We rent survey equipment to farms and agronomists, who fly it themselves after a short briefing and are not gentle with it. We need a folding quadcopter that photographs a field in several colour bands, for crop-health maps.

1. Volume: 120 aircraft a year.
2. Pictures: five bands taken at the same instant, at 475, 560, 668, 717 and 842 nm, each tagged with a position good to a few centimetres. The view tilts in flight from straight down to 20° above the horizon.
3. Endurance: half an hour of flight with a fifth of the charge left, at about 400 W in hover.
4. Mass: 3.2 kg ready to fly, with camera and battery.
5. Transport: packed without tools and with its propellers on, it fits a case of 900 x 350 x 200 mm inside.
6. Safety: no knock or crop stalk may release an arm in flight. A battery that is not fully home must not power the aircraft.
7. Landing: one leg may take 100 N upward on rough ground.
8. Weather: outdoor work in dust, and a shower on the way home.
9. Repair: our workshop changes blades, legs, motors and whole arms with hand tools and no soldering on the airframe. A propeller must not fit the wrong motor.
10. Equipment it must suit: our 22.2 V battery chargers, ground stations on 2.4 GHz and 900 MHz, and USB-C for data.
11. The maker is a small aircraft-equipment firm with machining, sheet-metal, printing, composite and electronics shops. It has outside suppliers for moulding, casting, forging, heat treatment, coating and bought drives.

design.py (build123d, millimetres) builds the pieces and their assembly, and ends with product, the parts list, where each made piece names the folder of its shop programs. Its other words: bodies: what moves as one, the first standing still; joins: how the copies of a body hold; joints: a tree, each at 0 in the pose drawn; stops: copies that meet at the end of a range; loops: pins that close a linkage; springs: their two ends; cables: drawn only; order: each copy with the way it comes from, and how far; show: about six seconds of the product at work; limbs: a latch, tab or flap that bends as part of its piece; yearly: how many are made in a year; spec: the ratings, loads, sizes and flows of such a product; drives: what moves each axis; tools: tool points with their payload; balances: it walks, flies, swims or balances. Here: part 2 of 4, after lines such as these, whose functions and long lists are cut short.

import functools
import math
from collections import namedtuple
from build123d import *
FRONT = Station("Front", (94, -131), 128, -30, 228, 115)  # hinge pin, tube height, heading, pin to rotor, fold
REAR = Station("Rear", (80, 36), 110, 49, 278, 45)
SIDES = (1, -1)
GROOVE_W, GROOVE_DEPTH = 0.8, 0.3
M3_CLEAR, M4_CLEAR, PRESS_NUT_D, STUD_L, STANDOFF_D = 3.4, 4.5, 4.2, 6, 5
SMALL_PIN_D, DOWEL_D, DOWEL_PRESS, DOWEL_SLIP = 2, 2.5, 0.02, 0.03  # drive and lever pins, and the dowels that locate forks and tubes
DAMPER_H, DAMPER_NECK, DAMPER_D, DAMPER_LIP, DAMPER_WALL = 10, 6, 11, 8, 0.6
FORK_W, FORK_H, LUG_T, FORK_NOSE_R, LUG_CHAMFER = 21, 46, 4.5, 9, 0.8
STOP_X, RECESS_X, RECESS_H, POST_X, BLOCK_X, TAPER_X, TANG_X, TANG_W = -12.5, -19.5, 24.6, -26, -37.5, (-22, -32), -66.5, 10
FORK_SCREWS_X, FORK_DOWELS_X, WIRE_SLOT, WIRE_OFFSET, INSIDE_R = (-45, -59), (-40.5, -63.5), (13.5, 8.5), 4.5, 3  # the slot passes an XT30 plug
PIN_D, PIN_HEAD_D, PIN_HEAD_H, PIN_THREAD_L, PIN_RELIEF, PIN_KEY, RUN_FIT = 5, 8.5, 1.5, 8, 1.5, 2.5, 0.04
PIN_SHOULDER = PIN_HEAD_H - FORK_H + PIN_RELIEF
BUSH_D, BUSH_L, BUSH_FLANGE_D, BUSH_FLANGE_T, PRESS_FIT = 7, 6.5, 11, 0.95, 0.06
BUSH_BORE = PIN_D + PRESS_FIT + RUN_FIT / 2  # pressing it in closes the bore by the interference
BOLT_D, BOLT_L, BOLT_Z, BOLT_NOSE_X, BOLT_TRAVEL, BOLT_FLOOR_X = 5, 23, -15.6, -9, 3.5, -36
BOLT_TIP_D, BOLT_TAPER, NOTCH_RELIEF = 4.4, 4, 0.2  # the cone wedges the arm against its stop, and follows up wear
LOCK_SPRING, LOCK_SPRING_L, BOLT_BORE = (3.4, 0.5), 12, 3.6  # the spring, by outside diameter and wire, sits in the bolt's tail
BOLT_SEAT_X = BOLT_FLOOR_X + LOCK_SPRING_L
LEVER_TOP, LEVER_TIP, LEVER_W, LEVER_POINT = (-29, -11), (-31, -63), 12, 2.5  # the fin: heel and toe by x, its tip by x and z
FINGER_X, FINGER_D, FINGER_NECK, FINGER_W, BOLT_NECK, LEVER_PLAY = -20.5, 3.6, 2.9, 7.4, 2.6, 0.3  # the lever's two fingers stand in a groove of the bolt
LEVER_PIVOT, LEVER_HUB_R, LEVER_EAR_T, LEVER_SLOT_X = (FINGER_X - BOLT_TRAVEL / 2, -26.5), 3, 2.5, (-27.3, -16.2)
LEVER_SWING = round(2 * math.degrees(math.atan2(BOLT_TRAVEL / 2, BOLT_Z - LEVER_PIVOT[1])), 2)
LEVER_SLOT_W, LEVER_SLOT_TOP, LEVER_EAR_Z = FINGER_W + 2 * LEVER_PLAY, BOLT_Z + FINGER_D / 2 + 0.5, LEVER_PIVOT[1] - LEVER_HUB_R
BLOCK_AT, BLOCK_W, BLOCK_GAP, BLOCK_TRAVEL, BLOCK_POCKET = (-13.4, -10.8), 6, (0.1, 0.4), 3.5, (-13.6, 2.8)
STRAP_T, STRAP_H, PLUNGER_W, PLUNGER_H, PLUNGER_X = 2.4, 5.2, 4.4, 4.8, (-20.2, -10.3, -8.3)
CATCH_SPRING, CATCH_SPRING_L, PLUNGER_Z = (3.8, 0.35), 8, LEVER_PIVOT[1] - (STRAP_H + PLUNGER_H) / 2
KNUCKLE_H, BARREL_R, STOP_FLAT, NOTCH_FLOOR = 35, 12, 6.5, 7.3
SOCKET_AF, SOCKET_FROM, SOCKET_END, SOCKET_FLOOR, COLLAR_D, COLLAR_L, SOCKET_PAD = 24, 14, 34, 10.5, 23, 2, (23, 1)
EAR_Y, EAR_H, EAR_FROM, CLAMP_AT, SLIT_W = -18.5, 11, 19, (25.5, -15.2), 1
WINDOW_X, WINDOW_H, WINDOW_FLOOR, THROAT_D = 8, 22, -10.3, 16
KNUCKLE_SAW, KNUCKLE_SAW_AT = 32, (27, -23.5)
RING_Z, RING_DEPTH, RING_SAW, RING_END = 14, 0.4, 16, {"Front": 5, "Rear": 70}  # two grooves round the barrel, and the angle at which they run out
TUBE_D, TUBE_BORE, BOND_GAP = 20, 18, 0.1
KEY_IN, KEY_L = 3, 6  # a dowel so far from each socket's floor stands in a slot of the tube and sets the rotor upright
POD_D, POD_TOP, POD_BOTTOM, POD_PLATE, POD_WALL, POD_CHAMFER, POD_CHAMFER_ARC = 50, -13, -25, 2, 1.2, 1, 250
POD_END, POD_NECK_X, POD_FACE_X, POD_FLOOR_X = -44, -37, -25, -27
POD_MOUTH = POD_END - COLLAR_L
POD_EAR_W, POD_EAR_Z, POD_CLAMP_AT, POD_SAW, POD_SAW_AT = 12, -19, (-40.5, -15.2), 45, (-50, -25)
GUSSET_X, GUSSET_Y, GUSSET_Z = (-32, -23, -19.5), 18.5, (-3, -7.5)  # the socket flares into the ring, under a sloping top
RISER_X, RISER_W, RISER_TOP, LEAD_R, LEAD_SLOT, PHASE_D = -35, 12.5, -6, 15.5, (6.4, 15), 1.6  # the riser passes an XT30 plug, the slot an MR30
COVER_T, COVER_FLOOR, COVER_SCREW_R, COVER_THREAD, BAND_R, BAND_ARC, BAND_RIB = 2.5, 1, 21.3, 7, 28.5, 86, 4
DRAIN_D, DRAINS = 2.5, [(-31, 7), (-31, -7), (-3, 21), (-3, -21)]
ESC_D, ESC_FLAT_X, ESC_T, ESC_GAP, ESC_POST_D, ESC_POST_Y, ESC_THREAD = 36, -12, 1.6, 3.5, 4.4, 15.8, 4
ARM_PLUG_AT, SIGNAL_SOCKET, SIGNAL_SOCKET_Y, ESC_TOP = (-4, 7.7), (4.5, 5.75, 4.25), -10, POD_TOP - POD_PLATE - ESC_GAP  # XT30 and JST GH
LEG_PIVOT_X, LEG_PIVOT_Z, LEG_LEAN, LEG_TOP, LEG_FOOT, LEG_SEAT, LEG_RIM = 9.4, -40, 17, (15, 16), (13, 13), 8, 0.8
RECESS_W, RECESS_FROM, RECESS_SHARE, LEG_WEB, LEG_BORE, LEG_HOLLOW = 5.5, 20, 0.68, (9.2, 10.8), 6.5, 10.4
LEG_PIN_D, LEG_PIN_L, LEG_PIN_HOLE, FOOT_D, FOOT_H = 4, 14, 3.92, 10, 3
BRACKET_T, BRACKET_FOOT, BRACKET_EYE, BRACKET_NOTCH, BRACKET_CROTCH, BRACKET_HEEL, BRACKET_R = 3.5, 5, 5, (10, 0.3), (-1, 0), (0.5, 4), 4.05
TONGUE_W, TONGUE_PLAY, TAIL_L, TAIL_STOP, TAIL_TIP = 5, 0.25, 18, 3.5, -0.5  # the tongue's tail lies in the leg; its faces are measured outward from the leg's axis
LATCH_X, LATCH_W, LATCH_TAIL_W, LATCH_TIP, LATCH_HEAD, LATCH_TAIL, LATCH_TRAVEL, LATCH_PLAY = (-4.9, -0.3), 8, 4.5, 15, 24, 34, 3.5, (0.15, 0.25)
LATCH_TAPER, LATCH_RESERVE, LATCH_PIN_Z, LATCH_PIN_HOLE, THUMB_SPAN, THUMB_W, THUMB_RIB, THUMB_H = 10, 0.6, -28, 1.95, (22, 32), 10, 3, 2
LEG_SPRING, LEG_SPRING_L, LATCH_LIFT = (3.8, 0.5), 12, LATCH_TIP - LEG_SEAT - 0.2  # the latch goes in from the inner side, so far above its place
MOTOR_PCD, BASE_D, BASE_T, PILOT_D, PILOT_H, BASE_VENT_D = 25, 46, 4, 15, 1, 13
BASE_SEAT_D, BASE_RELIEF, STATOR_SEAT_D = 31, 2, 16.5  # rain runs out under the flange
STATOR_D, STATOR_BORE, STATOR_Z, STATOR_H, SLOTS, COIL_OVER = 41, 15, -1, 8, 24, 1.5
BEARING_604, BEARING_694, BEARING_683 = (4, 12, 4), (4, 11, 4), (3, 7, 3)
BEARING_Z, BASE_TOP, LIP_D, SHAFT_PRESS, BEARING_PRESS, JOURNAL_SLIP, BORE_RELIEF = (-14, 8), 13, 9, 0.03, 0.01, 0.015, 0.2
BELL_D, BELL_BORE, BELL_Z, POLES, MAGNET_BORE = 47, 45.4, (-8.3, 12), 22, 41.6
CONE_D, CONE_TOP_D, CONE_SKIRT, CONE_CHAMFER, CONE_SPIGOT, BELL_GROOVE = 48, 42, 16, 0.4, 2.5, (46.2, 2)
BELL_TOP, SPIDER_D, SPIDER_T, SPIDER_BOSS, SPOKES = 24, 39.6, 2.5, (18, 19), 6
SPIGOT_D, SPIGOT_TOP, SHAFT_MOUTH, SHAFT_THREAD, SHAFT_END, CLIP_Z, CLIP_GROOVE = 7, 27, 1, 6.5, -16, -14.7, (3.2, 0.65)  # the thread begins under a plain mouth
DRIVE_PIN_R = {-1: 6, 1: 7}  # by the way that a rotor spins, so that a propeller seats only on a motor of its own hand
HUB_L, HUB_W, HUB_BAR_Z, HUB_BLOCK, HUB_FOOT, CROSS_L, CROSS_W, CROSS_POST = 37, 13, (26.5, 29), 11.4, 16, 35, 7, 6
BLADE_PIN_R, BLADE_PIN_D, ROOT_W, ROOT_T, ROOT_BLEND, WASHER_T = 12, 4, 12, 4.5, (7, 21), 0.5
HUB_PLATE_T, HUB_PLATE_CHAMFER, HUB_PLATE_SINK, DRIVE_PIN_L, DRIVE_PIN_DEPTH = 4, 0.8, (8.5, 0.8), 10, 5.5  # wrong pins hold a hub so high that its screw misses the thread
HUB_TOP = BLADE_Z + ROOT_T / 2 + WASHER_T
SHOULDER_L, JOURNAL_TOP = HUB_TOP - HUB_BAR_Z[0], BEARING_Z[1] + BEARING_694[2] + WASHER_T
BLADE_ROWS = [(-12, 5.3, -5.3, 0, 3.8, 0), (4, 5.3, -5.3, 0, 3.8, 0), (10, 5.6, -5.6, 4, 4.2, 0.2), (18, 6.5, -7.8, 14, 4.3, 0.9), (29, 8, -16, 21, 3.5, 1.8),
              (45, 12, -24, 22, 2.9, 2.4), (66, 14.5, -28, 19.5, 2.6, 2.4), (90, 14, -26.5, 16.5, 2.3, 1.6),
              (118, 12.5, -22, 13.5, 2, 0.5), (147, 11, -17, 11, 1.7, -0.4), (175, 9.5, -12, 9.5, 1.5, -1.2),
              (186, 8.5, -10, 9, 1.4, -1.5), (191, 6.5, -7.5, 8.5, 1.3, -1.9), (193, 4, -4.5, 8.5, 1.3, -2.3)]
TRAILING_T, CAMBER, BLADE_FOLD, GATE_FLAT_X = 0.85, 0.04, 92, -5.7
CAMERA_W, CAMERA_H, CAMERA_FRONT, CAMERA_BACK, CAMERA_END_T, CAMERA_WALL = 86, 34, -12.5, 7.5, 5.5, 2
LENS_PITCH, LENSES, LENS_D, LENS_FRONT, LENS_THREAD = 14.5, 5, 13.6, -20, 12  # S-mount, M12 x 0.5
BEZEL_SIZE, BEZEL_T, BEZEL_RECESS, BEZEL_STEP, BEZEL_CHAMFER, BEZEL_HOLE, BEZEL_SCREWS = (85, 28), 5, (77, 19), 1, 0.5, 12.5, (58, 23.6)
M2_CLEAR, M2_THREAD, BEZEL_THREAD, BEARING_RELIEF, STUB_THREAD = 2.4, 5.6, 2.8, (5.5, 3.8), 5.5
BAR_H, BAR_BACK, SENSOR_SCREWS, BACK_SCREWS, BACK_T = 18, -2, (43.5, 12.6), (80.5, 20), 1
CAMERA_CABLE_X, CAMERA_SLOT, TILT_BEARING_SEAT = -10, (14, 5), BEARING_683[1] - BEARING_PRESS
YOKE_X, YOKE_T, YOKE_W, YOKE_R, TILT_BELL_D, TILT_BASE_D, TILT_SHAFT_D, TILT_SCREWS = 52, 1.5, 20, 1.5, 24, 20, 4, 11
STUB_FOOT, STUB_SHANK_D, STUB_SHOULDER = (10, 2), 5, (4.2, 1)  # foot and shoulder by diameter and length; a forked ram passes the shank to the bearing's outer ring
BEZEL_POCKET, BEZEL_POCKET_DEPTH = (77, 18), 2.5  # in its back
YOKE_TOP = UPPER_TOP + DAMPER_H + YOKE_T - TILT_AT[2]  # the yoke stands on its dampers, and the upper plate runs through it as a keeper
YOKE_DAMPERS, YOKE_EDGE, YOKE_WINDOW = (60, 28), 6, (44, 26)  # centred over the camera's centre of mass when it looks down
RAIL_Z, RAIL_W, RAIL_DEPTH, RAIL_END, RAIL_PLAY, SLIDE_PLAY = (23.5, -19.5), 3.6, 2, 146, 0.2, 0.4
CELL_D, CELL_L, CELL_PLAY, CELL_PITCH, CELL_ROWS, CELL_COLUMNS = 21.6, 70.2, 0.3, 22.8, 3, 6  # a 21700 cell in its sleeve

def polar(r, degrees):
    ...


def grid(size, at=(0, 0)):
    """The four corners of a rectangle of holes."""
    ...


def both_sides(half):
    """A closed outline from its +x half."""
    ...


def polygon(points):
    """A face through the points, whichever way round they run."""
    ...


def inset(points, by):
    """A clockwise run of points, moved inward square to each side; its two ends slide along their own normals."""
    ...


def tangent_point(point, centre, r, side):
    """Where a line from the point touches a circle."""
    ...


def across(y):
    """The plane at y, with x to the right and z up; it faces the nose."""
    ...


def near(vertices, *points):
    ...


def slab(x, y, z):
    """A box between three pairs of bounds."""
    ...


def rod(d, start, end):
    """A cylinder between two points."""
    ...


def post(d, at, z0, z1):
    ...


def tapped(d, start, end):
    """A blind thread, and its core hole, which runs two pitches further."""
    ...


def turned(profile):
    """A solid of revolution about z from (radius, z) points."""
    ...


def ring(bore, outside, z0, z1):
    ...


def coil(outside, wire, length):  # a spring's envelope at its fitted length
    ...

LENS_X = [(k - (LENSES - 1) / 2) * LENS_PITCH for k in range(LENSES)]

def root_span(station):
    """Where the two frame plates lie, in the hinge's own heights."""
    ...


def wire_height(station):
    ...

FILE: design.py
def fork(station):
    low, high = root_span(station)
    top, gap, step = FORK_H / 2, FORK_H / 2 - LUG_T, RECESS_H / 2
    with BuildPart() as piece:
        with BuildSketch() as plan:
            half = [(BARREL_R, FORK_W / 2), (TAPER_X[0], FORK_W / 2), (TAPER_X[1], TANG_W / 2), (TANG_X, TANG_W / 2)]
            add(polygon([*half, *((x, -y) for x, y in reversed(half))]))
            fillet(plan.vertices().group_by(Axis.X)[-1], FORK_NOSE_R)
            fillet(plan.vertices().group_by(Axis.X)[0], 4)
            fillet(near(plan.vertices(), *((TAPER_X[1], side * TANG_W / 2) for side in SIDES)), 8)
        extrude(amount=top, both=True)
        # Behind the post only the two tangs and the bolt's block are left.
        back = TANG_X - 8
        if low > -top:
            rooms = [[(back, low + LUG_T), (POST_X, low + LUG_T), (POST_X, high - LUG_T), (back, high - LUG_T)],
                     [(back, -top - 8), (BLOCK_X, -top - 8), (BLOCK_X, -step), (POST_X, -step), (POST_X, low), (back, low)]]
        else:
            rooms = [[(back, low + LUG_T), (BLOCK_X, low + LUG_T), (BLOCK_X, -step), (POST_X, -step), (POST_X, high - LUG_T), (back, high - LUG_T)],
                     [(back, high), (POST_X, high), (POST_X, top + 8), (back, top + 8)]]
        for room in rooms:
            with BuildSketch(Plane.XZ) as side:
                add(polygon(room))
                fillet(side.vertices().filter_by(lambda v: v.X > back + 1), INSIDE_R + 0.05)
            extrude(amount=FORK_W, both=True, mode=Mode.SUBTRACT)
        chamfer(piece.edges().group_by(Axis.Z)[-1], LUG_CHAMFER)
        add([slab((STOP_X, 20), (-20, 20), (-gap, gap)), slab((RECESS_X, 0), (-20, 20), (-step, step))], mode=Mode.SUBTRACT)
        add([post(PIN_D, (0, 0), -top, top), post(PIN_HEAD_D + 0.5, (0, 0), top - PIN_HEAD_H, top)], mode=Mode.SUBTRACT)
        add([*(post(3, (x, 0), low, high) for x in FORK_SCREWS_X), *(post(DOWEL_D - DOWEL_PRESS, (x, 0), z, z + LUG_T + 1) for x in FORK_DOWELS_X for z in (low, high - LUG_T - 1))], mode=Mode.SUBTRACT)
        with BuildSketch(Plane.YZ.offset(RECESS_X)):
            with Locations((0, wire_height(station))):
                SlotOverall(*WIRE_SLOT)
        extrude(amount=POST_X - RECESS_X - 1.5, mode=Mode.SUBTRACT)
        add(rod(BOLT_D, (0, 0, BOLT_Z), (BOLT_FLOOR_X, 0, BOLT_Z)), mode=Mode.SUBTRACT)
    return piece.part


def lever_fork(station):
    x, z = LEVER_PIVOT
    with BuildPart() as piece:
        add(fork(station))
        with BuildSketch(Plane.XY.offset(-FORK_H / 2)):  # ears and slot for the lever
            with Locations((x, 0)), GridLocations(0, LEVER_SLOT_W + LEVER_EAR_T, 1, 2):
                Rectangle(2 * LEVER_HUB_R, LEVER_EAR_T)
        extrude(amount=LEVER_EAR_Z + FORK_H / 2)
        with BuildSketch(Plane.XY.offset(-FORK_H / 2)):
            with Locations((sum(LEVER_SLOT_X) / 2, 0)):
                RectangleRounded(LEVER_SLOT_X[1] - LEVER_SLOT_X[0], LEVER_SLOT_W, 2.05)
        extrude(amount=LEVER_SLOT_TOP + FORK_H / 2, mode=Mode.SUBTRACT)
        with BuildSketch(Plane.XY.offset(-FORK_H / 2)):  # pocket for the lever's catch
            with Locations(((LEVER_SLOT_X[0] + BLOCK_POCKET[0]) / 2, 0)):
                RectangleRounded(BLOCK_POCKET[0] - LEVER_SLOT_X[0], LEVER_SLOT_W, 2.05)
        extrude(amount=BLOCK_POCKET[1], mode=Mode.SUBTRACT)
        add(rod(SMALL_PIN_D - DOWEL_PRESS, (x, -FORK_W, z), (x, FORK_W, z)), mode=Mode.SUBTRACT)
    return piece.part


def make_front_fork():
    return lever_fork(FRONT)


def make_rear_fork():
    return lever_fork(REAR)


def octagon():
    with BuildSketch() as shape:
        RegularPolygon(SOCKET_AF / 2, 8, major_radius=False, rotation=22.5)
    return shape.sketch


def key_hole(x):
    return rod(DOWEL_D - DOWEL_PRESS, (x, TUBE_BORE / 2, 0), (x, SOCKET_AF / 2, 0))


def notch(angle, hand):
    """A tapered notch in the barrel: the bolt bears on one wall, and the other is relieved."""
    wall = lambda r: BOLT_TIP_D / 2 + (r + BOLT_NOSE_X) * math.tan(math.radians(BOLT_TAPER))
    with BuildSketch() as shape:
        add(polygon([*((r, hand * wall(r)) for r in (NOTCH_FLOOR, 19)), *((r, -hand * (wall(r) + NOTCH_RELIEF)) for r in (19, NOTCH_FLOOR))]))
        fillet(shape.vertices().group_by(Axis.X)[0], 1.55)
    return shape.sketch.rotate(Axis.Z, angle)


def ring_path(station):
    """Where the saw's centre enters, begins to turn and ends, for a groove of the barrel."""
    r = BARREL_R - RING_DEPTH + RING_SAW / 2
    return (STOP_X - RING_SAW / 2 - 3, -r), (0, -r), polar(r, RING_END[station.name])


def knuckle(station):
    """The arm folds toward +y."""
    stowed, collar = 180 - station.fold, SOCKET_END - COLLAR_L
    on_flat = lambda along: tuple(Vector(*polar(-STOP_X, stowed)) + Vector(*polar(along, stowed - 90)))[:2]
    tangent = lambda p, side: tangent_point(p, (0, 0), BARREL_R, side)
    with BuildPart() as piece:
        with BuildSketch() as barrel:
            Circle(BARREL_R)
            for start, end in (((STOP_X, -2), (STOP_X, -BARREL_R)), (on_flat(STOP_FLAT), on_flat(2))):
                add(polygon([(0, 0), tangent(start, -1), start, end, tangent(end, 1)]))
            fillet(near(barrel.vertices(), (STOP_X, -BARREL_R)), 1)
        extrude(amount=KNUCKLE_H / 2, both=True)
        with BuildSketch() as plan:
            add(polygon([(0, BARREL_R), (collar, BARREL_R), (collar, EAR_Y), (EAR_FROM, EAR_Y), (EAR_FROM, -BARREL_R), (0, -BARREL_R)]))
            fillet(near(plan.vertices(), (EAR_FROM, -BARREL_R)), INSIDE_R + 0.05)
            fillet(near(plan.vertices(), (EAR_FROM, EAR_Y)), 2.5)
        extrude(amount=SOCKET_AF / 2, both=True)
        if station is REAR:  # a raised pad, on both faces so that one knuckle serves either side
            add(slab((SOCKET_PAD[0], collar), (-BARREL_R / 2, BARREL_R / 2), (-SOCKET_AF / 2 - SOCKET_PAD[1], SOCKET_AF / 2 + SOCKET_PAD[1])))
        with BuildSketch(Plane.YZ.offset(SOCKET_FROM)) as flats:
            Rectangle(60, 60)
            Rectangle(SOCKET_AF, SOCKET_AF, rotation=45, mode=Mode.SUBTRACT)
            with Locations((EAR_Y, 0)):
                Rectangle(20, EAR_H, mode=Mode.SUBTRACT)
            fillet(near(flats.vertices(), (-11.5, EAR_H / 2), (-11.5, -EAR_H / 2)), 4.05)
        extrude(amount=SOCKET_END, mode=Mode.SUBTRACT)
        add(rod(COLLAR_D, (collar, 0, 0), (SOCKET_END, 0, 0)))
        for side in SIDES:  # notches for the lock bolt, open and stowed
            with BuildSketch(Plane.XY.offset(side * SOCKET_AF / 2)):
                add([notch(180, -1), notch(stowed, 1)])
            extrude(amount=side * KNUCKLE_H / 2, mode=Mode.SUBTRACT)
        with BuildSketch(*(Plane.XY.offset(side * RING_Z) for side in SIDES)):
            with BuildLine(mode=Mode.PRIVATE) as path:
                start, turn, end = ring_path(station)
                Line(start, turn)
                TangentArc(turn, end, tangent=(1, 0))
            SlotArc(path.wire(), RING_SAW)
        extrude(amount=GROOVE_W / 2, both=True, mode=Mode.SUBTRACT)
        with BuildSketch(across(WINDOW_FLOOR)):
            with Locations((WINDOW_X - 15, 0)):
                RectangleRounded(30, WINDOW_H, INSIDE_R + 0.05)
        extrude(amount=-30, mode=Mode.SUBTRACT)
        add([rod(TUBE_D + BOND_GAP, (SOCKET_FLOOR, 0, 0), (SOCKET_END, 0, 0)), rod(THROAT_D, (WINDOW_X - 3, 0, 0), (SOCKET_END, 0, 0))], mode=Mode.SUBTRACT)
        add([post(BUSH_D, (0, 0), -KNUCKLE_H, KNUCKLE_H), key_hole(SOCKET_FLOOR + KEY_IN)], mode=Mode.SUBTRACT)
        add([post(M3_CLEAR, CLAMP_AT, -EAR_H, 0), post(3, CLAMP_AT, 0, EAR_H)], mode=Mode.SUBTRACT)
        with BuildSketch():
            with Locations((KNUCKLE_SAW_AT[0] + 15, KNUCKLE_SAW_AT[1])):
                SlotCenterToCenter(30, KNUCKLE_SAW)
        extrude(amount=SLIT_W / 2, both=True, mode=Mode.SUBTRACT)
    return piece.part


def make_front_knuckle():
    return knuckle(FRONT)


def make_rear_knuckle():
    return knuckle(REAR)


def make_hinge_pin():
    """z = 0 under the head."""
    r, shoulder = (PIN_D - RUN_FIT / 2) / 2, PIN_SHOULDER
    end = shoulder - PIN_THREAD_L
    with BuildPart() as pin:
        add(turned([(0, PIN_HEAD_H), (PIN_HEAD_D / 2 - 0.3, PIN_HEAD_H), (PIN_HEAD_D / 2, PIN_HEAD_H - 0.3), (PIN_HEAD_D / 2, 0), (r, 0), (r, shoulder + 0.2),
                    (r - 0.2, shoulder), (1.5, shoulder), (1.5, shoulder - PIN_RELIEF), (2, shoulder - PIN_RELIEF), (2, end + 0.5), (1.5, end), (0, end)]))
        with BuildSketch(Plane.XY.offset(PIN_HEAD_H)):
            RegularPolygon(PIN_KEY / 2, 6, major_radius=False)
        extrude(amount=-PIN_KEY, mode=Mode.SUBTRACT)
        add(post(PIN_KEY, (0, 0), PIN_HEAD_H - PIN_KEY - 1, 0), mode=Mode.SUBTRACT)
    return pin.part


def make_hinge_bush():
    r, bore = (BUSH_D + PRESS_FIT) / 2, BUSH_BORE / 2
    return turned([(bore, -BUSH_L), (r - 0.3, -BUSH_L), (r, 0.3 - BUSH_L), (r, 0), (BUSH_FLANGE_D / 2, 0), (BUSH_FLANGE_D / 2, BUSH_FLANGE_T),
                   (bore + 0.3, BUSH_FLANGE_T), (bore, BUSH_FLANGE_T - 0.3)])


def bolt_body(d):
    """The nose is at z = 0."""
    r, tip, slope, end = d / 2, BOLT_TIP_D / 2, math.tan(math.radians(BOLT_TAPER)), BOLT_D / 2 - 0.3
    return turned([(0, 0), (tip - 0.45, 0), (tip + 0.5 * slope, -0.5), (r, (tip - r) / slope), (r, r - end - BOLT_L), (end, -BOLT_L),
                   (BOLT_BORE / 2, -BOLT_L), (BOLT_BORE / 2, BOLT_SEAT_X - BOLT_NOSE_X), (0, BOLT_SEAT_X - BOLT_NOSE_X)])


GROOVE_Z = [FINGER_X - BOLT_NOSE_X - FINGER_D / 2, FINGER_X - BOLT_NOSE_X + FINGER_D / 2 + LEVER_PLAY]


def make_lever_bolt():
    with BuildPart() as bolt:
        add(bolt_body(BOLT_D - RUN_FIT))
        add(ring(BOLT_NECK, 2 * BOLT_D, *GROOVE_Z), mode=Mode.SUBTRACT)
    return bolt.part


def make_lock_lever():
    """Pushed toward the arm's tip, the fin turns on its pin and draws the bolt; its toe then meets the fork."""
    (x, z), (heel, toe), swing = LEVER_PIVOT, LEVER_TOP, math.radians(LEVER_SWING)
    top = z + (-FORK_H / 2 - z - (toe - x) * math.sin(swing)) / math.cos(swing)
    reach, lean = math.hypot(FINGER_X - x, BOLT_Z - z), 90 - LEVER_SWING / 2
    with BuildPart() as lever:
        for at, length, width in ((((heel + toe) / 2, 0, top), toe - heel, LEVER_W), ((LEVER_TIP[0], 0, LEVER_TIP[1]), LEVER_POINT, LEVER_POINT)):
            with BuildSketch(Plane(at)):
                RectangleRounded(length, width, width / 4)
        loft()
        add([rod(3 * LEVER_HUB_R + 0.4, (x, side * FINGER_W / 2, z), (x, side * LEVER_W, z)) for side in SIDES], mode=Mode.SUBTRACT)  # room for the ears
        with BuildSketch(Plane.XZ):  # hub, stem and fingers
            with Locations(Location((x, z), lean)):
                Circle(LEVER_HUB_R)
                half = [(0, LEVER_HUB_R - 0.1), (reach - FINGER_D / 2, FINGER_NECK / 2), (reach, FINGER_NECK / 2)]
                add(polygon([*half, *((a, -b) for a, b in reversed(half))]))
            with Locations((FINGER_X, BOLT_Z)):
                Circle(FINGER_D / 2)
        extrude(amount=FINGER_W / 2, both=True)
        gap = (BOLT_NECK + LEVER_PLAY) / 2
        wide, high = (PLUNGER_W + 0.5) / 2, (PLUNGER_H + 0.5) / 2  # the catch runs between the fingers and in a channel under them
        add([slab((LEVER_TIP[0], 0), (-gap, gap), (z - STRAP_H / 2 - LEVER_PLAY, 0)), slab((PLUNGER_X[0] - CATCH_SPRING_L, 0), (-wide, wide), (PLUNGER_Z - high, PLUNGER_Z + high)),
             rod(SMALL_PIN_D + LEVER_PLAY, (x, -LEVER_W, z), (x, LEVER_W, z))], mode=Mode.SUBTRACT)
    return lever.part


def make_lever_catch():
    """A slot round the lever's pin keeps it in and ends its travel; the plunger's outer end is the button."""
    (x, z), (seat, low_end, high_end), slot = LEVER_PIVOT, PLUNGER_X, SMALL_PIN_D + LEVER_PLAY
    top, bottom = PLUNGER_Z + PLUNGER_H / 2, PLUNGER_Z - PLUNGER_H / 2
    with BuildPart() as catch:
        with BuildSketch(Plane.XZ):
            with Locations((x - STRAP_H / 2, z)):
                Rectangle(BLOCK_AT[1] - x + STRAP_H / 2, STRAP_H, align=(Align.MIN, Align.CENTER))
            with Locations((x + BLOCK_TRAVEL / 2, z)):
                SlotOverall(SMALL_PIN_D + BLOCK_TRAVEL, slot, mode=Mode.SUBTRACT)
        extrude(amount=STRAP_T / 2, both=True)
        with BuildSketch(Plane.XZ) as plunger:
            add(polygon([(seat, top), (high_end, top), (low_end, bottom), (seat, bottom)]))
            fillet(near(plunger.vertices(), (high_end, top), (low_end, bottom)), 0.8)
        extrude(amount=PLUNGER_W / 2, both=True)
        add(slab(BLOCK_AT, (-BLOCK_W / 2, BLOCK_W / 2), (z + BLOCK_GAP[0], -FORK_H / 2 - BLOCK_GAP[1])))
    return catch.part


def make_catch_spring():
    return coil(*CATCH_SPRING, CATCH_SPRING_L)


def make_lock_spring():
    return coil(*LOCK_SPRING, LOCK_SPRING_L)


def arm_tube(station):
    """Along x from the hinge pin; the notch lets the wires down into the pod."""
    end = station.reach + POD_FLOOR_X
    with BuildPart() as tube:
        add(rod(TUBE_D, (SOCKET_FLOOR, 0, 0), (end, 0, 0)))
        add(rod(TUBE_BORE, (0, 0, 0), (end, 0, 0)), mode=Mode.SUBTRACT)
        add(slab((station.reach + RISER_X, end), (-RISER_W / 2, RISER_W / 2), (-TUBE_D, 0)), mode=Mode.SUBTRACT)
        with BuildSketch(Plane.XZ):  # slots for the keys
            with Locations((SOCKET_FLOOR, 0), (end, 0)):
                SlotCenterToCenter(2 * KEY_IN + 1, DOWEL_D + DOWEL_SLIP)
        extrude(amount=TUBE_D, both=True, mode=Mode.SUBTRACT)
    return tube.part


def make_front_tube():
    return arm_tube(FRONT)


def make_rear_tube():
    return arm_tube(REAR)


# ================================================================ Pod and leg
COVER_SCREWS = [polar(COVER_SCREW_R, a) for a in (50, 130, 230, 310)]
MOTOR_SCREWS = [polar(MOTOR_PCD / 2, a) for a in (45, 135, 225, 315)]
ESC_POSTS, PHASE_LANES = [(0, side * ESC_POST_Y) for side in SIDES], (-3.5, 0, 3.5)


def pod_outline(end, by=0):
    """The ring, the flares and the neck, so far inside the pod's skin."""
    half = inset([(end, SOCKET_AF / 2), (GUSSET_X[0], SOCKET_AF / 2), (GUSSET_X[1], GUSSET_Y), (0, GUSSET_Y)], by)
    with BuildSketch() as outline:
        Circle(POD_D / 2 - by)
        add(polygon([*half, *((x, -y) for x, y in reversed(half))]))
    return outline.sketch


def pod_plan(end):
    with BuildSketch() as plan:
        add(pod_outline(end))
        fillet(near(plan.vertices(), *((x, side * y) for x, y in ((GUSSET_X[0], SOCKET_AF / 2), (-17, GUSSET_Y)) for side in SIDES)), 5.05)
    return plan.sketch


def pod_room():  # for the speed controller
    with BuildSketch() as room:
        add(pod_outline(RISER_X, POD_WALL))
        with Locations(*COVER_SCREWS):
            Circle(3, mode=Mode.SUBTRACT)
        fillet(room.vertices().filter_by(lambda v: abs(v.Y) > 5 and math.hypot(v.X, v.Y) > COVER_SCREW_R and abs(v.X - GUSSET_X[0]) > 1), 2.05)
    return room.sketch


def lead_slot(grow=0):
    with BuildSketch() as slot:
        RectangleRounded(LEAD_SLOT[0] + 2 * grow, LEAD_SLOT[1] + 2 * grow, 2.05 + grow)
    return slot.sketch

def make_pod():
    side_y, ceiling = SOCKET_AF / 2, POD_TOP - POD_PLATE
    with BuildPart() as pod:
        with BuildSketch(Plane.XY.offset(POD_BOTTOM)):
            add(pod_plan(POD_END))
        extrude(amount=SOCKET_AF / 2 - POD_BOTTOM)
        with BuildSketch(Plane.XY.offset(POD_TOP)) as deck:
            half = [(POD_FACE_X, side_y - 1), (GUSSET_X[2], GUSSET_Y - 1), (GUSSET_X[2], POD_D), (POD_D, POD_D)]
            add(polygon([*half, *((x, -y) for x, y in reversed(half))]))
            fillet(deck.vertices().group_by(Axis.X)[0], 5.05)
        extrude(amount=POD_D, mode=Mode.SUBTRACT)
        with BuildSketch(Plane.YZ.offset(POD_END)) as ears:
            Rectangle(70, 70)
            add(octagon(), mode=Mode.SUBTRACT)
            with Locations((0, POD_EAR_Z + 6)):
                RectangleRounded(POD_EAR_W, 12, 2, mode=Mode.SUBTRACT)
            fillet(near(ears.vertices(), (POD_EAR_W / 2, -11), (-POD_EAR_W / 2, -11)), INSIDE_R + 0.05)
        extrude(amount=POD_NECK_X - POD_END, mode=Mode.SUBTRACT)
        with BuildSketch(Plane.YZ.offset(POD_END)) as flats:
            add(polygon(both_sides([(GUSSET_Y + 1, side_y + 1), (GUSSET_Y + 1, GUSSET_Z[1]), (side_y, GUSSET_Z[0])])))
            add(octagon(), mode=Mode.SUBTRACT)
            fillet(near(flats.vertices(), *((side * side_y, GUSSET_Z[0]) for side in SIDES)), INSIDE_R + 0.05)
        extrude(amount=-POD_END, mode=Mode.SUBTRACT)
        extrude(Pos(0, 0, POD_BOTTOM) * pod_room(), amount=ceiling - POD_BOTTOM, dir=(0, 0, 1), mode=Mode.SUBTRACT)
        add([post(ESC_POST_D, at, ESC_TOP, ceiling) for at in ESC_POSTS])  # the controller's hard stops
        add([cut for at in ESC_POSTS for cut in tapped(2, (*at, ESC_TOP), (*at, ESC_TOP + ESC_THREAD))], mode=Mode.SUBTRACT)
        with BuildSketch(Plane.XY.offset(POD_BOTTOM)):
            with Locations(((RISER_X + POD_FLOOR_X) / 2, 0)):
                RectangleRounded(POD_FLOOR_X - RISER_X, RISER_W, INSIDE_R + 0.05)
        extrude(amount=RISER_TOP - POD_BOTTOM, mode=Mode.SUBTRACT)
        add(rod(COLLAR_D, (POD_MOUTH, 0, 0), (POD_END, 0, 0)))
        r, deep = POD_D / 2 + POD_CHAMFER, 2 * POD_CHAMFER  # the rim's chamfer runs out before the flares
        with BuildSketch(Plane.XZ.rotated((0, 0, -POD_CHAMFER_ARC / 2))):
            add(polygon([(r, POD_TOP - deep), (r, POD_TOP), (r - deep, POD_TOP)]))
        revolve(axis=Axis.Z, revolution_arc=POD_CHAMFER_ARC, mode=Mode.SUBTRACT)
        with Locations(*((*polar(r, side * POD_CHAMFER_ARC / 2), POD_TOP - deep / 2) for side in SIDES)):
            Cone(0, deep, deep, mode=Mode.SUBTRACT)
        add([rod(TUBE_D + BOND_GAP, (POD_MOUTH, 0, 0), (POD_FLOOR_X, 0, 0)), key_hole(POD_FLOOR_X - KEY_IN)], mode=Mode.SUBTRACT)
        with BuildSketch(Plane.XY.offset(POD_TOP)):
            Circle(LIP_D / 2)
            with Locations(*MOTOR_SCREWS):
                Circle(M3_CLEAR / 2)
            with Locations((-LEAD_R, 0)):
                add(lead_slot())
        extrude(amount=-POD_PLATE, mode=Mode.SUBTRACT)
        add(post(PILOT_D, (0, 0), POD_TOP - PILOT_H - 0.2, POD_TOP), mode=Mode.SUBTRACT)
        add([cut for at in COVER_SCREWS for cut in tapped(2.5, (*at, POD_BOTTOM), (*at, POD_BOTTOM + COVER_THREAD))], mode=Mode.SUBTRACT)
        x, z = POD_CLAMP_AT
        add([rod(M3_CLEAR, (x, 0, z), (x, 10, z)), rod(3, (x, 0, z), (x, -10, z))], mode=Mode.SUBTRACT)
        add(rod(POD_SAW, (POD_SAW_AT[0], -SLIT_W / 2, POD_SAW_AT[1]), (POD_SAW_AT[0], SLIT_W / 2, POD_SAW_AT[1])), mode=Mode.SUBTRACT)
    return pod.part


def make_pod_cover():
    """A dish between pod and leg bracket; the bracket's feet pass through it, so it carries no load."""
    under = POD_BOTTOM - COVER_T
    inner, top = POD_D / 2 + 0.3, POD_TOP - 1
    with BuildPart() as cover:
        with BuildSketch(Plane.XY.offset(under)):
            add(pod_plan(POD_NECK_X))
        extrude(amount=COVER_T)
        chamfer(cover.edges().group_by(Axis.Z)[0], 0.5)
        # A bumper round the outer side, with a rib at each end
        for start, arc, out, rise in ((-BAND_ARC / 2, BAND_ARC, BAND_R, top), *((side * BAND_ARC / 2 - BAND_RIB, 2 * BAND_RIB, BAND_R + 0.7, top + 0.7) for side in SIDES)):
            with BuildSketch(Plane.XZ.rotated((0, 0, start))):
                add(polygon([(inner - 0.9, under + 0.3), (out - 1, under + 0.3), (out, under + 1.5), (out, rise - 2), (inner + 1, rise), (inner, rise),
                             (inner, POD_BOTTOM - 0.3), (inner - 0.9, POD_BOTTOM - 0.3)]))
            revolve(axis=Axis.Z, revolution_arc=arc)
        extrude(Pos(0, 0, under + COVER_FLOOR) * pod_room(), amount=COVER_T, dir=(0, 0, 1), mode=Mode.SUBTRACT)
        add([post(BRACKET_FOOT + 2.2, at, under + COVER_FLOOR, POD_BOTTOM) for at in COVER_SCREWS])
        add([*(post(BRACKET_FOOT + 0.4, at, under, POD_BOTTOM) for at in COVER_SCREWS), *(post(DRAIN_D, at, under, POD_BOTTOM) for at in DRAINS)], mode=Mode.SUBTRACT)
    return cover.part


def latch_flank(out):
    """Where the tail's inner face and the latch meet, so far from the pivot; the taper wedges the leg against its stop."""
    return TAIL_TIP - (TAIL_L - out) * math.tan(math.radians(LATCH_TAPER))


def make_leg_bracket():
    """Four arms stand on the pod's bosses. The tongue's tail is the stop that the leg lands on, and its neck stops the stowed leg."""
    top, nose = POD_BOTTOM - COVER_T, (LEG_PIVOT_X + LEG_SEAT, TONGUE_W / 2)
    under, down, (outer, inner) = top - BRACKET_T, -90 - LEG_LEAN, COVER_SCREWS[:2]
    in_leg = lambda x, out: tuple(Vector(*polar(out, down)) + Vector(*polar(x, down + 90)))[:2]
    with BuildPart() as bracket:
        with BuildSketch(Plane.XY.offset(under)) as arms:
            half = [nose]
            for start, eye, end in ((nose, outer, BRACKET_NOTCH), (BRACKET_NOTCH, inner, BRACKET_CROTCH)):
                half += [tangent_point(start, eye, BRACKET_EYE / 2, 1), tangent_point(end, eye, BRACKET_EYE / 2, -1), end]
            add(polygon([*half, *((x, -y) for x, y in reversed(half) if y)]))
            fillet(arms.vertices().filter_by(lambda v: abs(v.Y) < 1), BRACKET_R)
            with Locations(*COVER_SCREWS):
                Circle(BRACKET_EYE / 2)
        extrude(amount=BRACKET_T)
        add([post(BRACKET_FOOT, at, top, POD_BOTTOM) for at in COVER_SCREWS])
        add([post(2.7, at, under, POD_BOTTOM) for at in COVER_SCREWS], mode=Mode.SUBTRACT)
        with BuildSketch(Plane.XZ.shift_origin((LEG_PIVOT_X, 0, LEG_PIVOT_Z))) as tongue:
            root, heel, bite = under - LEG_PIVOT_Z, BRACKET_HEEL[0] - LEG_PIVOT_X, LATCH_TIP - LATCH_RESERVE
            hollows = [in_leg(TAIL_STOP, LEG_SEAT - 1), in_leg(latch_flank(bite), bite)]
            add(polygon([(LEG_SEAT, root), (LEG_SEAT, TAIL_STOP - 1), hollows[0], in_leg(TAIL_STOP, TAIL_L - 0.4), in_leg(TAIL_TIP, TAIL_L), hollows[1], in_leg(-5.6, 2),
                         (heel, root - BRACKET_HEEL[1]), (heel, root)]))
            fillet(near(tongue.vertices(), *hollows), INSIDE_R + 0.05)
            Circle((LEG_PIN_D + RUN_FIT) / 2, mode=Mode.SUBTRACT)
        extrude(amount=TONGUE_W / 2, both=True)
    return bracket.part


def leg_length(station):
    return (station.z + LEG_PIVOT_Z - FOOT_H) / math.cos(math.radians(LEG_LEAN))


def leg(station):
    """The pivot is at the origin, the foot toward -z; x points away from the aircraft."""
    length, slot, cheek = leg_length(station), TONGUE_W / 2 + TONGUE_PLAY, LEG_TOP[0] / 2 - LEG_RIM
    width = lambda k, z: LEG_TOP[k] + (LEG_FOOT[k] - LEG_TOP[k]) * (-z - LEG_SEAT) / (length + 4 - LEG_SEAT)
    with BuildPart() as piece:
        for z in (-LEG_SEAT, -length - 4):
            with BuildSketch(Plane.XY.offset(z)):
                RectangleRounded(width(0, z), width(1, z), 1.2)
        loft()
        split(bisect_by=Plane(Pos(0, 0, -length) * Rot(0, -LEG_LEAN, 0)), keep=Keep.TOP)
        for side in SIDES:
            with BuildSketch(across(side * (TONGUE_W / 2 + WASHER_T))):
                Circle(cheek)
                with Locations((0, -LEG_SEAT / 2)):
                    Rectangle(2 * cheek, LEG_SEAT)
            extrude(amount=-side * (LEG_TOP[1] / 2 - LEG_RIM - TONGUE_W / 2 - WASHER_T))
        long = RECESS_SHARE * length - RECESS_FROM
        for turn, web in ((0, LEG_WEB[0]), (90, LEG_WEB[1]), (270, LEG_WEB[1])):
            with BuildSketch(Plane(Rot(0, 0, turn) * Pos(web / 2, 0, -RECESS_FROM - long / 2) * Rot(0, 90, 0))):
                RectangleRounded(long, RECESS_W, 2)
            extrude(amount=6, mode=Mode.SUBTRACT)
        with BuildSketch(Plane.XZ):  # the tail swings in from the inner side, and meets the outer wall
            Circle(TAIL_L + 0.5)
            split(bisect_by=Plane.YZ.offset(TAIL_STOP), keep=Keep.BOTTOM)
        extrude(amount=slot, both=True, mode=Mode.SUBTRACT)
        (fore, side), spare, (inner, outer) = LATCH_PLAY, LATCH_TRAVEL + 0.5, LATCH_X  # the latch's guide, its way in and the spring's bore
        guide = [(inner - fore, LATCH_W, LATCH_HEAD + spare), (inner - fore, LATCH_TAIL_W, LATCH_TAIL + spare), (-LEG_TOP[0], THUMB_RIB, THUMB_SPAN[1] + LATCH_TRAVEL)]
        keyhole = [(-LEG_TOP[0], wide, end - LATCH_LIFT + side) for wide, end in ((LATCH_W, LATCH_HEAD), (LATCH_TAIL_W, LATCH_TAIL))]
        add([slab((x, outer + fore), (-wide / 2 - side, wide / 2 + side), (-end, -LEG_SEAT)) for x, wide, end in guide + keyhole], mode=Mode.SUBTRACT)
        seat = -LATCH_TAIL - LEG_SPRING_L
        add([post(LEG_SPRING[0] + 0.5, (sum(LATCH_X) / 2, 0), seat, -LEG_SEAT), post(LEG_BORE, (0, 0), -length - 4, seat - 2)], mode=Mode.SUBTRACT)
        high, low, taper = -RECESS_SHARE * length - 1, 3 - length, (LEG_HOLLOW - LEG_BORE) / 2  # below the recesses the bore widens
        add(turned([(0, high), (LEG_BORE / 2, high), (LEG_HOLLOW / 2, high - taper), (LEG_HOLLOW / 2, low + taper), (LEG_BORE / 2, low), (0, low)]), mode=Mode.SUBTRACT)
        add([rod(LEG_PIN_HOLE, (0, -10, 0), (0, 10, 0)), rod(LATCH_PIN_HOLE, (outer, 0, LATCH_PIN_Z), (10, 0, LATCH_PIN_Z))], mode=Mode.SUBTRACT)
    return piece.part


def make_front_leg():
    return leg(FRONT)


def make_rear_leg():
    return leg(REAR)


def make_leg_latch():
    """Slides in the leg and rises behind the tail, which rides over its ramp; a thumb draws it down by the pad. A pin in its groove keeps it in."""
    (inner, outer), face, (near_end, far_end) = LATCH_X, -LEG_TOP[0] / 2 - 0.2, THUMB_SPAN
    tip, root = latch_flank(LATCH_TIP), TAIL_L + (outer - TAIL_TIP) / math.tan(math.radians(LATCH_TAPER))
    head = [(tip, -LATCH_TIP), (tip - 0.8, -LATCH_TIP), (inner, -LATCH_TIP - LATCH_TRAVEL), (inner, -LATCH_HEAD), (outer, -LATCH_HEAD), (outer, -root)]
    pad = [(face, -near_end), (face - 1, -near_end), (face - 1, 4 - far_end), (face - THUMB_H, 2.5 - far_end), (face - THUMB_H, -far_end), (face, -far_end)]
    with BuildPart() as latch:
        for outline, wide in ((head, LATCH_W), (pad, THUMB_W)):
            with BuildSketch(Plane.XZ):
                add(polygon(outline))
            extrude(amount=wide / 2, both=True)
        add([slab(LATCH_X, (-LATCH_TAIL_W / 2, LATCH_TAIL_W / 2), (-LATCH_TAIL, -LATCH_HEAD)), slab((face, inner), (-THUMB_RIB / 2, THUMB_RIB / 2), (-far_end, -near_end))])
        with BuildSketch(Plane.YZ.offset(outer)):
            with Locations((0, LATCH_PIN_Z + (LATCH_TRAVEL + 0.3 - LATCH_RESERVE) / 2)):
                SlotOverall(SMALL_PIN_D + LATCH_TRAVEL + 0.3 + LATCH_RESERVE, SMALL_PIN_D + 0.5, rotation=90)
        extrude(amount=inner - outer + 1.1, mode=Mode.SUBTRACT)
    return latch.part


def make_leg_spring():
    return coil(*LEG_SPRING, LEG_SPRING_L)


# ================================================================ Motor
def make_motor_base():
    """The upper bearing is the smaller, so it passes the lower seat and the relieved bore untouched."""
    (low_seat, seat), foot, deck = ((bearing[1] - BEARING_PRESS) / 2 for bearing in (BEARING_604, BEARING_694)), POD_TOP - PILOT_H, POD_TOP + BASE_T
    pilot, boss, lip, eave = (PILOT_D - RUN_FIT) / 2, (STATOR_BORE - RUN_FIT) / 2, BEARING_Z[1] + BEARING_694[2], POD_TOP + BASE_RELIEF
    free, step = (BEARING_694[1] + BORE_RELIEF) / 2, BEARING_Z[0] + BEARING_604[2] + BORE_RELIEF
    with BuildPart() as base:
        add(turned([(low_seat, foot + 0.3), (low_seat + 0.3, foot), (pilot - 0.3, foot), (pilot, foot + 0.3), (pilot, POD_TOP), (BASE_SEAT_D / 2, POD_TOP), (BASE_SEAT_D / 2, eave),
                    (BASE_D / 2, eave), (BASE_D / 2, deck - 0.5), (BASE_D / 2 - 0.5, deck), (STATOR_SEAT_D / 2, deck), (STATOR_SEAT_D / 2, STATOR_Z), (boss, STATOR_Z),
                    (boss, BASE_TOP - 0.5), (boss - 0.5, BASE_TOP), (LIP_D / 2, BASE_TOP), (LIP_D / 2, lip), (seat, lip), (seat, BEARING_Z[1] + 0.5), (free, BEARING_Z[1] + 0.1),
                    (free, step), (low_seat, step)]))
        add([post(3, at, POD_TOP, deck) for at in MOTOR_SCREWS], mode=Mode.SUBTRACT)
        add([post(BASE_VENT_D, polar(LEAD_R, a), POD_TOP, deck) for a in range(0, 360, 90)], mode=Mode.SUBTRACT)
    return base.part


def make_bearing_spacer():
    return ring(LIP_D + 0.7, BEARING_694[1], BEARING_Z[0] + BEARING_604[2], BEARING_Z[1])


def make_motor_shaft():
    r, seat, shoulder, collar = (BEARING_694[0] - JOURNAL_SLIP) / 2, (SPIGOT_D + SHAFT_PRESS) / 2, JOURNAL_TOP, SPIDER_BOSS[1]
    spigot, thread_end, root, clip_top = (SPIGOT_D - RUN_FIT) / 2, SPIGOT_TOP - SHAFT_THREAD, CLIP_GROOVE[0] / 2, CLIP_Z + CLIP_GROOVE[1]
    return turned([(0, SHAFT_END), (r - 0.3, SHAFT_END), (r, SHAFT_END + 0.3), (r, CLIP_Z), (root, CLIP_Z), (root, clip_top), (r, clip_top), (r, shoulder),
                   (2.8, shoulder), (2.8, collar - 3), (4.5, collar - 1.5), (4.5, collar), (seat, collar), (seat, BELL_TOP - 0.3), (spigot, BELL_TOP), (spigot, SPIGOT_TOP - 0.3),
                   (spigot - 0.3, SPIGOT_TOP), (M4_CLEAR / 2, SPIGOT_TOP), (M4_CLEAR / 2, SPIGOT_TOP - SHAFT_MOUTH), (2, SPIGOT_TOP - SHAFT_MOUTH), (2, thread_end), (1.65, thread_end), (1.65, thread_end - 1.4), (0, thread_end - 1.4)])


def make_flux_ring():
    (low, high), bore, r = BELL_Z, BELL_BORE / 2, BELL_D / 2
    return turned([(bore, low), (r, low), (r, high - 0.8), (BELL_GROOVE[0] / 2, high), (bore, high)])


def make_bell_cone():
    spigot, seat, ledge, foot = (BELL_BORE - 0.05) / 2, (SPIDER_D + 0.05) / 2, BELL_TOP - SPIDER_T, BELL_Z[1] - CONE_SPIGOT
    neck, hem = BELL_GROOVE[0] / 2, BELL_Z[1] + BELL_GROOVE[1]
    return turned([(seat + 0.3, BELL_TOP), (CONE_TOP_D / 2, BELL_TOP), (CONE_D / 2, CONE_SKIRT), (CONE_D / 2, hem + CONE_CHAMFER), (CONE_D / 2 - CONE_CHAMFER, hem),
                   (neck, hem), (neck, BELL_Z[1]), (spigot, BELL_Z[1]), (spigot, foot + 0.3), (spigot - 0.3, foot), (spigot - 1, foot), (spigot - 1, ledge - 3),
                   (seat - 1, ledge - 1), (seat - 1, ledge), (seat, ledge), (seat, BELL_TOP - 0.3)])


def drive_pins(spin, turn=0):
    return [polar(side * DRIVE_PIN_R[spin], 90 + turn) for side in SIDES]


SPIDER_TURN = {-1: 0, 1: 90}  # the spider has a pair of pin holes for each hand
SPIDER_HOLES = [at for spin, turn in SPIDER_TURN.items() for at in drive_pins(spin, -turn)]


def make_bell_spider():
    under, (boss_d, boss_z) = BELL_TOP - SPIDER_T, SPIDER_BOSS
    with BuildPart() as spider:
        add(turned([(SPIGOT_D / 2, BELL_TOP), (SPIDER_D / 2, BELL_TOP), (SPIDER_D / 2, under + 0.3), (SPIDER_D / 2 - 0.3, under), (boss_d / 2, under), (boss_d / 2, boss_z),
                    (SPIGOT_D / 2 + 0.4, boss_z), (SPIGOT_D / 2, boss_z + 0.4)]))
        with BuildSketch(Plane.XY.offset(BELL_TOP)) as windows:
            Circle(SPIDER_D / 2 - 2)
            Circle(boss_d / 2 + 1, mode=Mode.SUBTRACT)
            with PolarLocations(SPIDER_D / 4, SPOKES, 90):
                Rectangle(SPIDER_D / 2, 3.5, mode=Mode.SUBTRACT)
            fillet(windows.vertices(), 1.6)
        extrude(amount=-SPIDER_T, mode=Mode.SUBTRACT)
        add([post(SMALL_PIN_D - DOWEL_PRESS, at, boss_z, BELL_TOP) for at in SPIDER_HOLES], mode=Mode.SUBTRACT)
    return spider.part


def make_stator():
    with BuildPart() as stator:
        with BuildSketch(Plane.XY.offset(STATOR_Z)):
            Circle(STATOR_D / 2)
            Circle(STATOR_D / 2 - 1.2, mode=Mode.SUBTRACT)
            with PolarLocations(STATOR_D / 2, SLOTS, 180 / SLOTS):
                Rectangle(4, 1.2, mode=Mode.SUBTRACT)
            with PolarLocations(15, SLOTS):
                Rectangle(9.4, 1.6)
            Circle(11.5)
            Circle(STATOR_BORE / 2, mode=Mode.SUBTRACT)
        extrude(amount=STATOR_H)
        with BuildSketch(Plane.XY.offset(STATOR_Z - COIL_OVER)):
            with PolarLocations(15.4, SLOTS):
                Trapezoid(4.3, 6.8, 84, rotation=90)
        extrude(amount=STATOR_H + 2 * COIL_OVER)
    return stator.part


def make_magnet_ring():
    with BuildPart() as magnets:
        with BuildSketch(Plane.XY.offset(STATOR_Z - 1)):
            Circle(BELL_BORE / 2 - 0.025)
            Circle(MAGNET_BORE / 2, mode=Mode.SUBTRACT)
            with PolarLocations(MAGNET_BORE / 2, POLES):
                Rectangle(2.4, 1, mode=Mode.SUBTRACT)
        extrude(amount=STATOR_H + 2)
    return magnets.part


# ================================================================ Propeller
def propeller_hub(spin):
    with BuildPart() as hub:
        with BuildSketch(Plane.XY.offset(BELL_TOP)) as cross:
            Rectangle(HUB_BLOCK, HUB_W)
            RectangleRounded(CROSS_W, CROSS_L, 1.5)
            fillet(near(cross.vertices(), *grid((CROSS_W, HUB_W))), 2.05)
        extrude(amount=HUB_TOP - BELL_TOP)
        with BuildSketch(Plane.XY.offset(HUB_BAR_Z[0])):
            SlotOverall(HUB_L, HUB_W)
        extrude(amount=HUB_BAR_Z[1] - HUB_BAR_Z[0])
        add(slab((-HUB_FOOT / 2, HUB_FOOT / 2), (-HUB_W / 2, HUB_W / 2), (BELL_TOP, HUB_BAR_Z[0])))  # meets the wrong motor's pins at every angle
        add([slab((-HUB_L, HUB_L), (side * HUB_W / 2, side * (CROSS_L / 2 - CROSS_POST)), (HUB_BAR_Z[1], HUB_TOP)) for side in SIDES], mode=Mode.SUBTRACT)
        add([post(M4_CLEAR, (0, 0), BELL_TOP, HUB_TOP), post(SPIGOT_D, (0, 0), BELL_TOP, SPIGOT_TOP + 0.5)], mode=Mode.SUBTRACT)
        add([post(BLADE_PIN_D, (side * BLADE_PIN_R, 0), *HUB_BAR_Z) for side in SIDES], mode=Mode.SUBTRACT)
        add([post(SMALL_PIN_D + 0.1, at, BELL_TOP, BELL_TOP + DRIVE_PIN_DEPTH) for at in drive_pins(spin)], mode=Mode.SUBTRACT)
    return hub.part


def make_cw_hub():
    return propeller_hub(-1)


def make_ccw_hub():
    return propeller_hub(1)


def make_hub_plate():
    with BuildPart() as plate:
        with BuildSketch():
            SlotOverall(HUB_L, HUB_W)
        extrude(amount=HUB_PLATE_T)
        chamfer(plate.edges().group_by(Axis.Z)[-1], HUB_PLATE_CHAMFER)
        add([post(M4_CLEAR, (0, 0), 0, HUB_PLATE_T), post(HUB_PLATE_SINK[0], (0, 0), HUB_PLATE_T - HUB_PLATE_SINK[1], HUB_PLATE_T)], mode=Mode.SUBTRACT)
        add([post(3, (side * BLADE_PIN_R, 0), 0, HUB_PLATE_T) for side in SIDES], mode=Mode.SUBTRACT)  # for the blades' shoulder screws; too thin for blind threads, it is tapped through
    return plate.part


def camber_line(row, share):
    """A point (y, z) of a blade section's middle line, so far back from the leading edge."""
    _, lead, trail, pitch, _, height = row
    chord = lead - trail
    return lead - share * chord, height - share * chord * math.tan(math.radians(pitch)) + 4 * CAMBER * min(pitch / 10, 1) * chord * share * (1 - share)


def blade_section(row):
    thick, shares = row[4], [1 - math.cos(math.pi * k / 16) for k in range(9)]
    half = lambda s: 1.3 * (thick - TRAILING_T / 2) * math.sqrt(s) * (1 - s) + TRAILING_T / 2 * math.sqrt(s)
    point = lambda s, side: (camber_line(row, s)[0], camber_line(row, s)[1] + side * half(s))
    points = [*(point(s, 1) for s in reversed(shares)), *(point(s, -1) for s in shares[1:])]
    skin = Edge.make_spline([Vector(row[0], *p) for p in points], parameters=list(range(len(points))))
    return Wire([skin, Edge.make_line(skin @ 1, skin @ 0)])


def blade_stations(count=48):
    """Evenly spaced rows on smooth curves through the blade's table."""
    rows = BLADE_ROWS
    steps = [math.hypot(b[0] - a[0], 2 * (b[1] - a[1]), 2 * (b[2] - a[2])) for a, b in zip(rows, rows[1:])]
    rates = [[(v - u) / h for u, v in zip(a, b)] for a, b, h in zip(rows, rows[1:], steps)]
    slopes = [rates[0], *([2 * p * q / (p + q) if p * q > 0 else 0 for p, q in zip(a, b)] for a, b in zip(rates, rates[1:])), rates[-1]]
    stations = []
    for i in range(count):
        s, k = i * sum(steps) / (count - 1), 0
        while k < len(steps) - 1 and s > steps[k]:
            s, k = s - steps[k], k + 1
        t, h = s / steps[k], steps[k]
        stations.append([(1 + 2 * t) * (1 - t) ** 2 * a + t * (1 - t) ** 2 * h * p + t * t * (3 - 2 * t) * b + t * t * (t - 1) * h * q
                         for a, b, p, q in zip(rows[k], rows[k + 1], slopes[k], slopes[k + 1])])
    return stations


@functools.cache
def make_ccw_blade():
    with BuildPart() as blade:
        add(Solid.make_loft([blade_section(row) for row in blade_stations()]))
        split(bisect_by=Plane.YZ.offset(ROOT_W / 2), keep=Keep.TOP)
        with BuildSketch():
            Circle(ROOT_W / 2)
            Rectangle(ROOT_BLEND[0], ROOT_W, align=(Align.MIN, Align.CENTER))
            Circle(BLADE_PIN_D / 2 + 0.1, mode=Mode.SUBTRACT)
            split(bisect_by=Plane.YZ.offset(GATE_FLAT_X), keep=Keep.TOP)
        extrude(amount=ROOT_T / 2, both=True)
        for x, size in zip(ROOT_BLEND, ((ROOT_W, ROOT_T), (ROOT_W / 2, ROOT_T / 4))):  # the root runs out into the aerofoil without a step
            with BuildSketch(Plane.YZ.offset(x)):
                Rectangle(*size)
        loft()
    return blade.part


def make_cw_blade():
    with BuildPart() as blade:
        add(mirror(make_ccw_blade(), Plane.XZ, mode=Mode.PRIVATE))
    return blade.part


# ================================================================ Camera
def make_camera_housing():
    half, inside = CAMERA_W / 2, CAMERA_W - 2 * CAMERA_END_T
    with BuildPart() as housing:
        with BuildSketch(across(CAMERA_BACK)):
            RectangleRounded(CAMERA_W, CAMERA_H, 5)
        extrude(amount=CAMERA_BACK - CAMERA_FRONT)
        with BuildSketch(across(CAMERA_BACK)):
            RectangleRounded(inside, CAMERA_H - 2 * CAMERA_WALL, 2.55)
        extrude(amount=CAMERA_BACK - BAR_BACK, mode=Mode.SUBTRACT)
        channel = (CAMERA_H - BAR_H) / 2 - CAMERA_WALL
        with BuildSketch(across(BAR_BACK)):
            with GridLocations(0, BAR_H + channel, 1, 2):
                RectangleRounded(inside, channel, 2.55)
        extrude(amount=BAR_BACK - CAMERA_FRONT - CAMERA_WALL, mode=Mode.SUBTRACT)
        for places, d, start, end in (([(x, 0) for x in LENS_X], LENS_THREAD, CAMERA_FRONT, BAR_BACK), (grid(BEZEL_SCREWS), M2_CLEAR, CAMERA_FRONT, BAR_BACK),
                                      ([(BACK_SCREWS[0] / 2, 0)], 3, 0, CAMERA_BACK)):
            add([rod(d, (x, start, z), (x, end, z)) for x, z in places], mode=Mode.SUBTRACT)
        for places, y in ((grid(SENSOR_SCREWS), BAR_BACK), (grid(BACK_SCREWS), CAMERA_BACK)):
            add([cut for x, z in places for cut in tapped(2, (x, y, z), (x, y - M2_THREAD, z))], mode=Mode.SUBTRACT)
        add(rod(TILT_SHAFT_D, (half, 0, 0), (inside / 2, 0, 0)), mode=Mode.SUBTRACT)
        add([rod(TILT_BEARING_SEAT, (-half, 0, 0), (BEARING_683[2] - half, 0, 0)), rod(BEARING_RELIEF[0], (-half, 0, 0), (BEARING_RELIEF[1] - half, 0, 0))], mode=Mode.SUBTRACT)
    return housing.part


def make_bezel():
    face = CAMERA_FRONT - BEZEL_T
    with BuildPart() as bezel:
        with BuildSketch(across(CAMERA_FRONT)):
            RectangleRounded(*BEZEL_SIZE, 5)
        extrude(amount=BEZEL_T)
        chamfer(bezel.edges().group_by(Axis.Y)[0], BEZEL_CHAMFER)
        with BuildSketch(across(face)):
            RectangleRounded(*BEZEL_RECESS, 8)
        extrude(amount=-BEZEL_STEP, mode=Mode.SUBTRACT)
        with BuildSketch(across(CAMERA_FRONT)):
            RectangleRounded(*BEZEL_POCKET, 5)
        extrude(amount=BEZEL_POCKET_DEPTH, mode=Mode.SUBTRACT)
        add([rod(BEZEL_HOLE, (x, face, 0), (x, CAMERA_FRONT, 0)) for x in LENS_X], mode=Mode.SUBTRACT)
        add([cut for x, z in grid(BEZEL_SCREWS) for cut in tapped(2, (x, CAMERA_FRONT, z), (x, CAMERA_FRONT - BEZEL_THREAD, z))], mode=Mode.SUBTRACT)
    return bezel.part


def make_camera_back():
    with BuildPart() as back:
        with BuildSketch():
            RectangleRounded(CAMERA_W, CAMERA_H, 5)
            with Locations(*grid(BACK_SCREWS)):
                Circle(1.2, mode=Mode.SUBTRACT)
            with Locations((CAMERA_CABLE_X, 0)):
                SlotOverall(*CAMERA_SLOT, mode=Mode.SUBTRACT)
        extrude(amount=BACK_T)
    return back.part


def make_camera_stub():
    """z = 0 on the yoke."""
    r, gap = BEARING_683[0] / 2, YOKE_X - CAMERA_W / 2
    end, foot, shank, shoulder, step = gap + BEARING_683[2], STUB_FOOT[0] / 2, STUB_SHANK_D / 2, STUB_SHOULDER[0] / 2, gap - STUB_SHOULDER[1]
    return turned([(1.5, 0), (foot - 0.3, 0), (foot, 0.3), (foot, STUB_FOOT[1]), (shank + 0.5, STUB_FOOT[1]), (shank, STUB_FOOT[1] + 0.5), (shank, step), (shoulder, step), (shoulder, gap),
                   (r, gap), (r, end - 0.3), (r - 0.3, end), (0, end), (0, STUB_THREAD + 1), (1.25, STUB_THREAD + 1), (1.25, STUB_THREAD), (1.5, STUB_THREAD)])


def yoke_web():
    flat, (x, y) = YOKE_X - YOKE_R, (size / 2 + YOKE_EDGE for size in YOKE_DAMPERS)
    with BuildSketch() as web:
        add(polygon(both_sides([(x, -y), (x + 6, -YOKE_W / 2), (flat, -YOKE_W / 2), (flat, YOKE_W / 2), (x + 6, YOKE_W / 2), (x, y)])))
        fillet(web.vertices().filter_by(lambda v: abs(v.X) < flat - 1), 4)
        with Locations(*grid(YOKE_DAMPERS)):
            Circle(DAMPER_NECK / 2, mode=Mode.SUBTRACT)
        RectangleRounded(*YOKE_WINDOW, 5, mode=Mode.SUBTRACT)
    return web.sketch


YOKE_HOLES = {1: [(side * TILT_SCREWS / 2, 2.4) for side in SIDES], -1: [(0, M3_CLEAR)]}


def make_yoke():
    under = YOKE_TOP - YOKE_T
    with BuildPart() as yoke:
        with BuildSketch(Plane.XY.offset(under)):
            add(yoke_web())
        extrude(amount=YOKE_T)
        for side in SIDES:
            with BuildSketch(Plane.XZ):
                with Locations((side * (YOKE_X - YOKE_R), under - YOKE_R)):
                    Circle(YOKE_R + YOKE_T)
                    Circle(YOKE_R, mode=Mode.SUBTRACT)
                    Rectangle(5, 5, align=(Align.MIN if side > 0 else Align.MAX, Align.MIN), mode=Mode.INTERSECT)
            extrude(amount=YOKE_W / 2, both=True)
            with BuildSketch(Plane.YZ.offset(side * YOKE_X)):
                Circle(YOKE_W / 2)
                Rectangle(YOKE_W, under - YOKE_R, align=(Align.CENTER, Align.MIN))
                for y, d in YOKE_HOLES[side]:
                    with Locations((y, 0)):
                        Circle(d / 2, mode=Mode.SUBTRACT)
            extrude(amount=side * YOKE_T)
    return yoke.part


# ================================================================ Battery
COLUMN_Y = [(k - (CELL_COLUMNS - 1) / 2) * CELL_PITCH for k in range(CELL_COLUMNS)]  # from the middle of the block
CELLS = [(y, (row - 1) * CELL_PITCH) for y in COLUMN_Y for row in range(CELL_ROWS)]
TAPS = [(y + CELL_PITCH / 2, 10 + 1.5 * k) for k, y in enumerate(COLUMN_Y[:-1])]  # where a balance lead leaves each link tab


def rail_strips(width, depth, face):
    """Sections of the four rails or grooves, standing so deep in from that half width."""
    with BuildSketch() as strips:
        with Locations(*((side * (face - depth / 2 + 0.25), z) for z in RAIL_Z for side in SIDES)):
            Rectangle(depth + 0.5, width)
    return strips.sketch
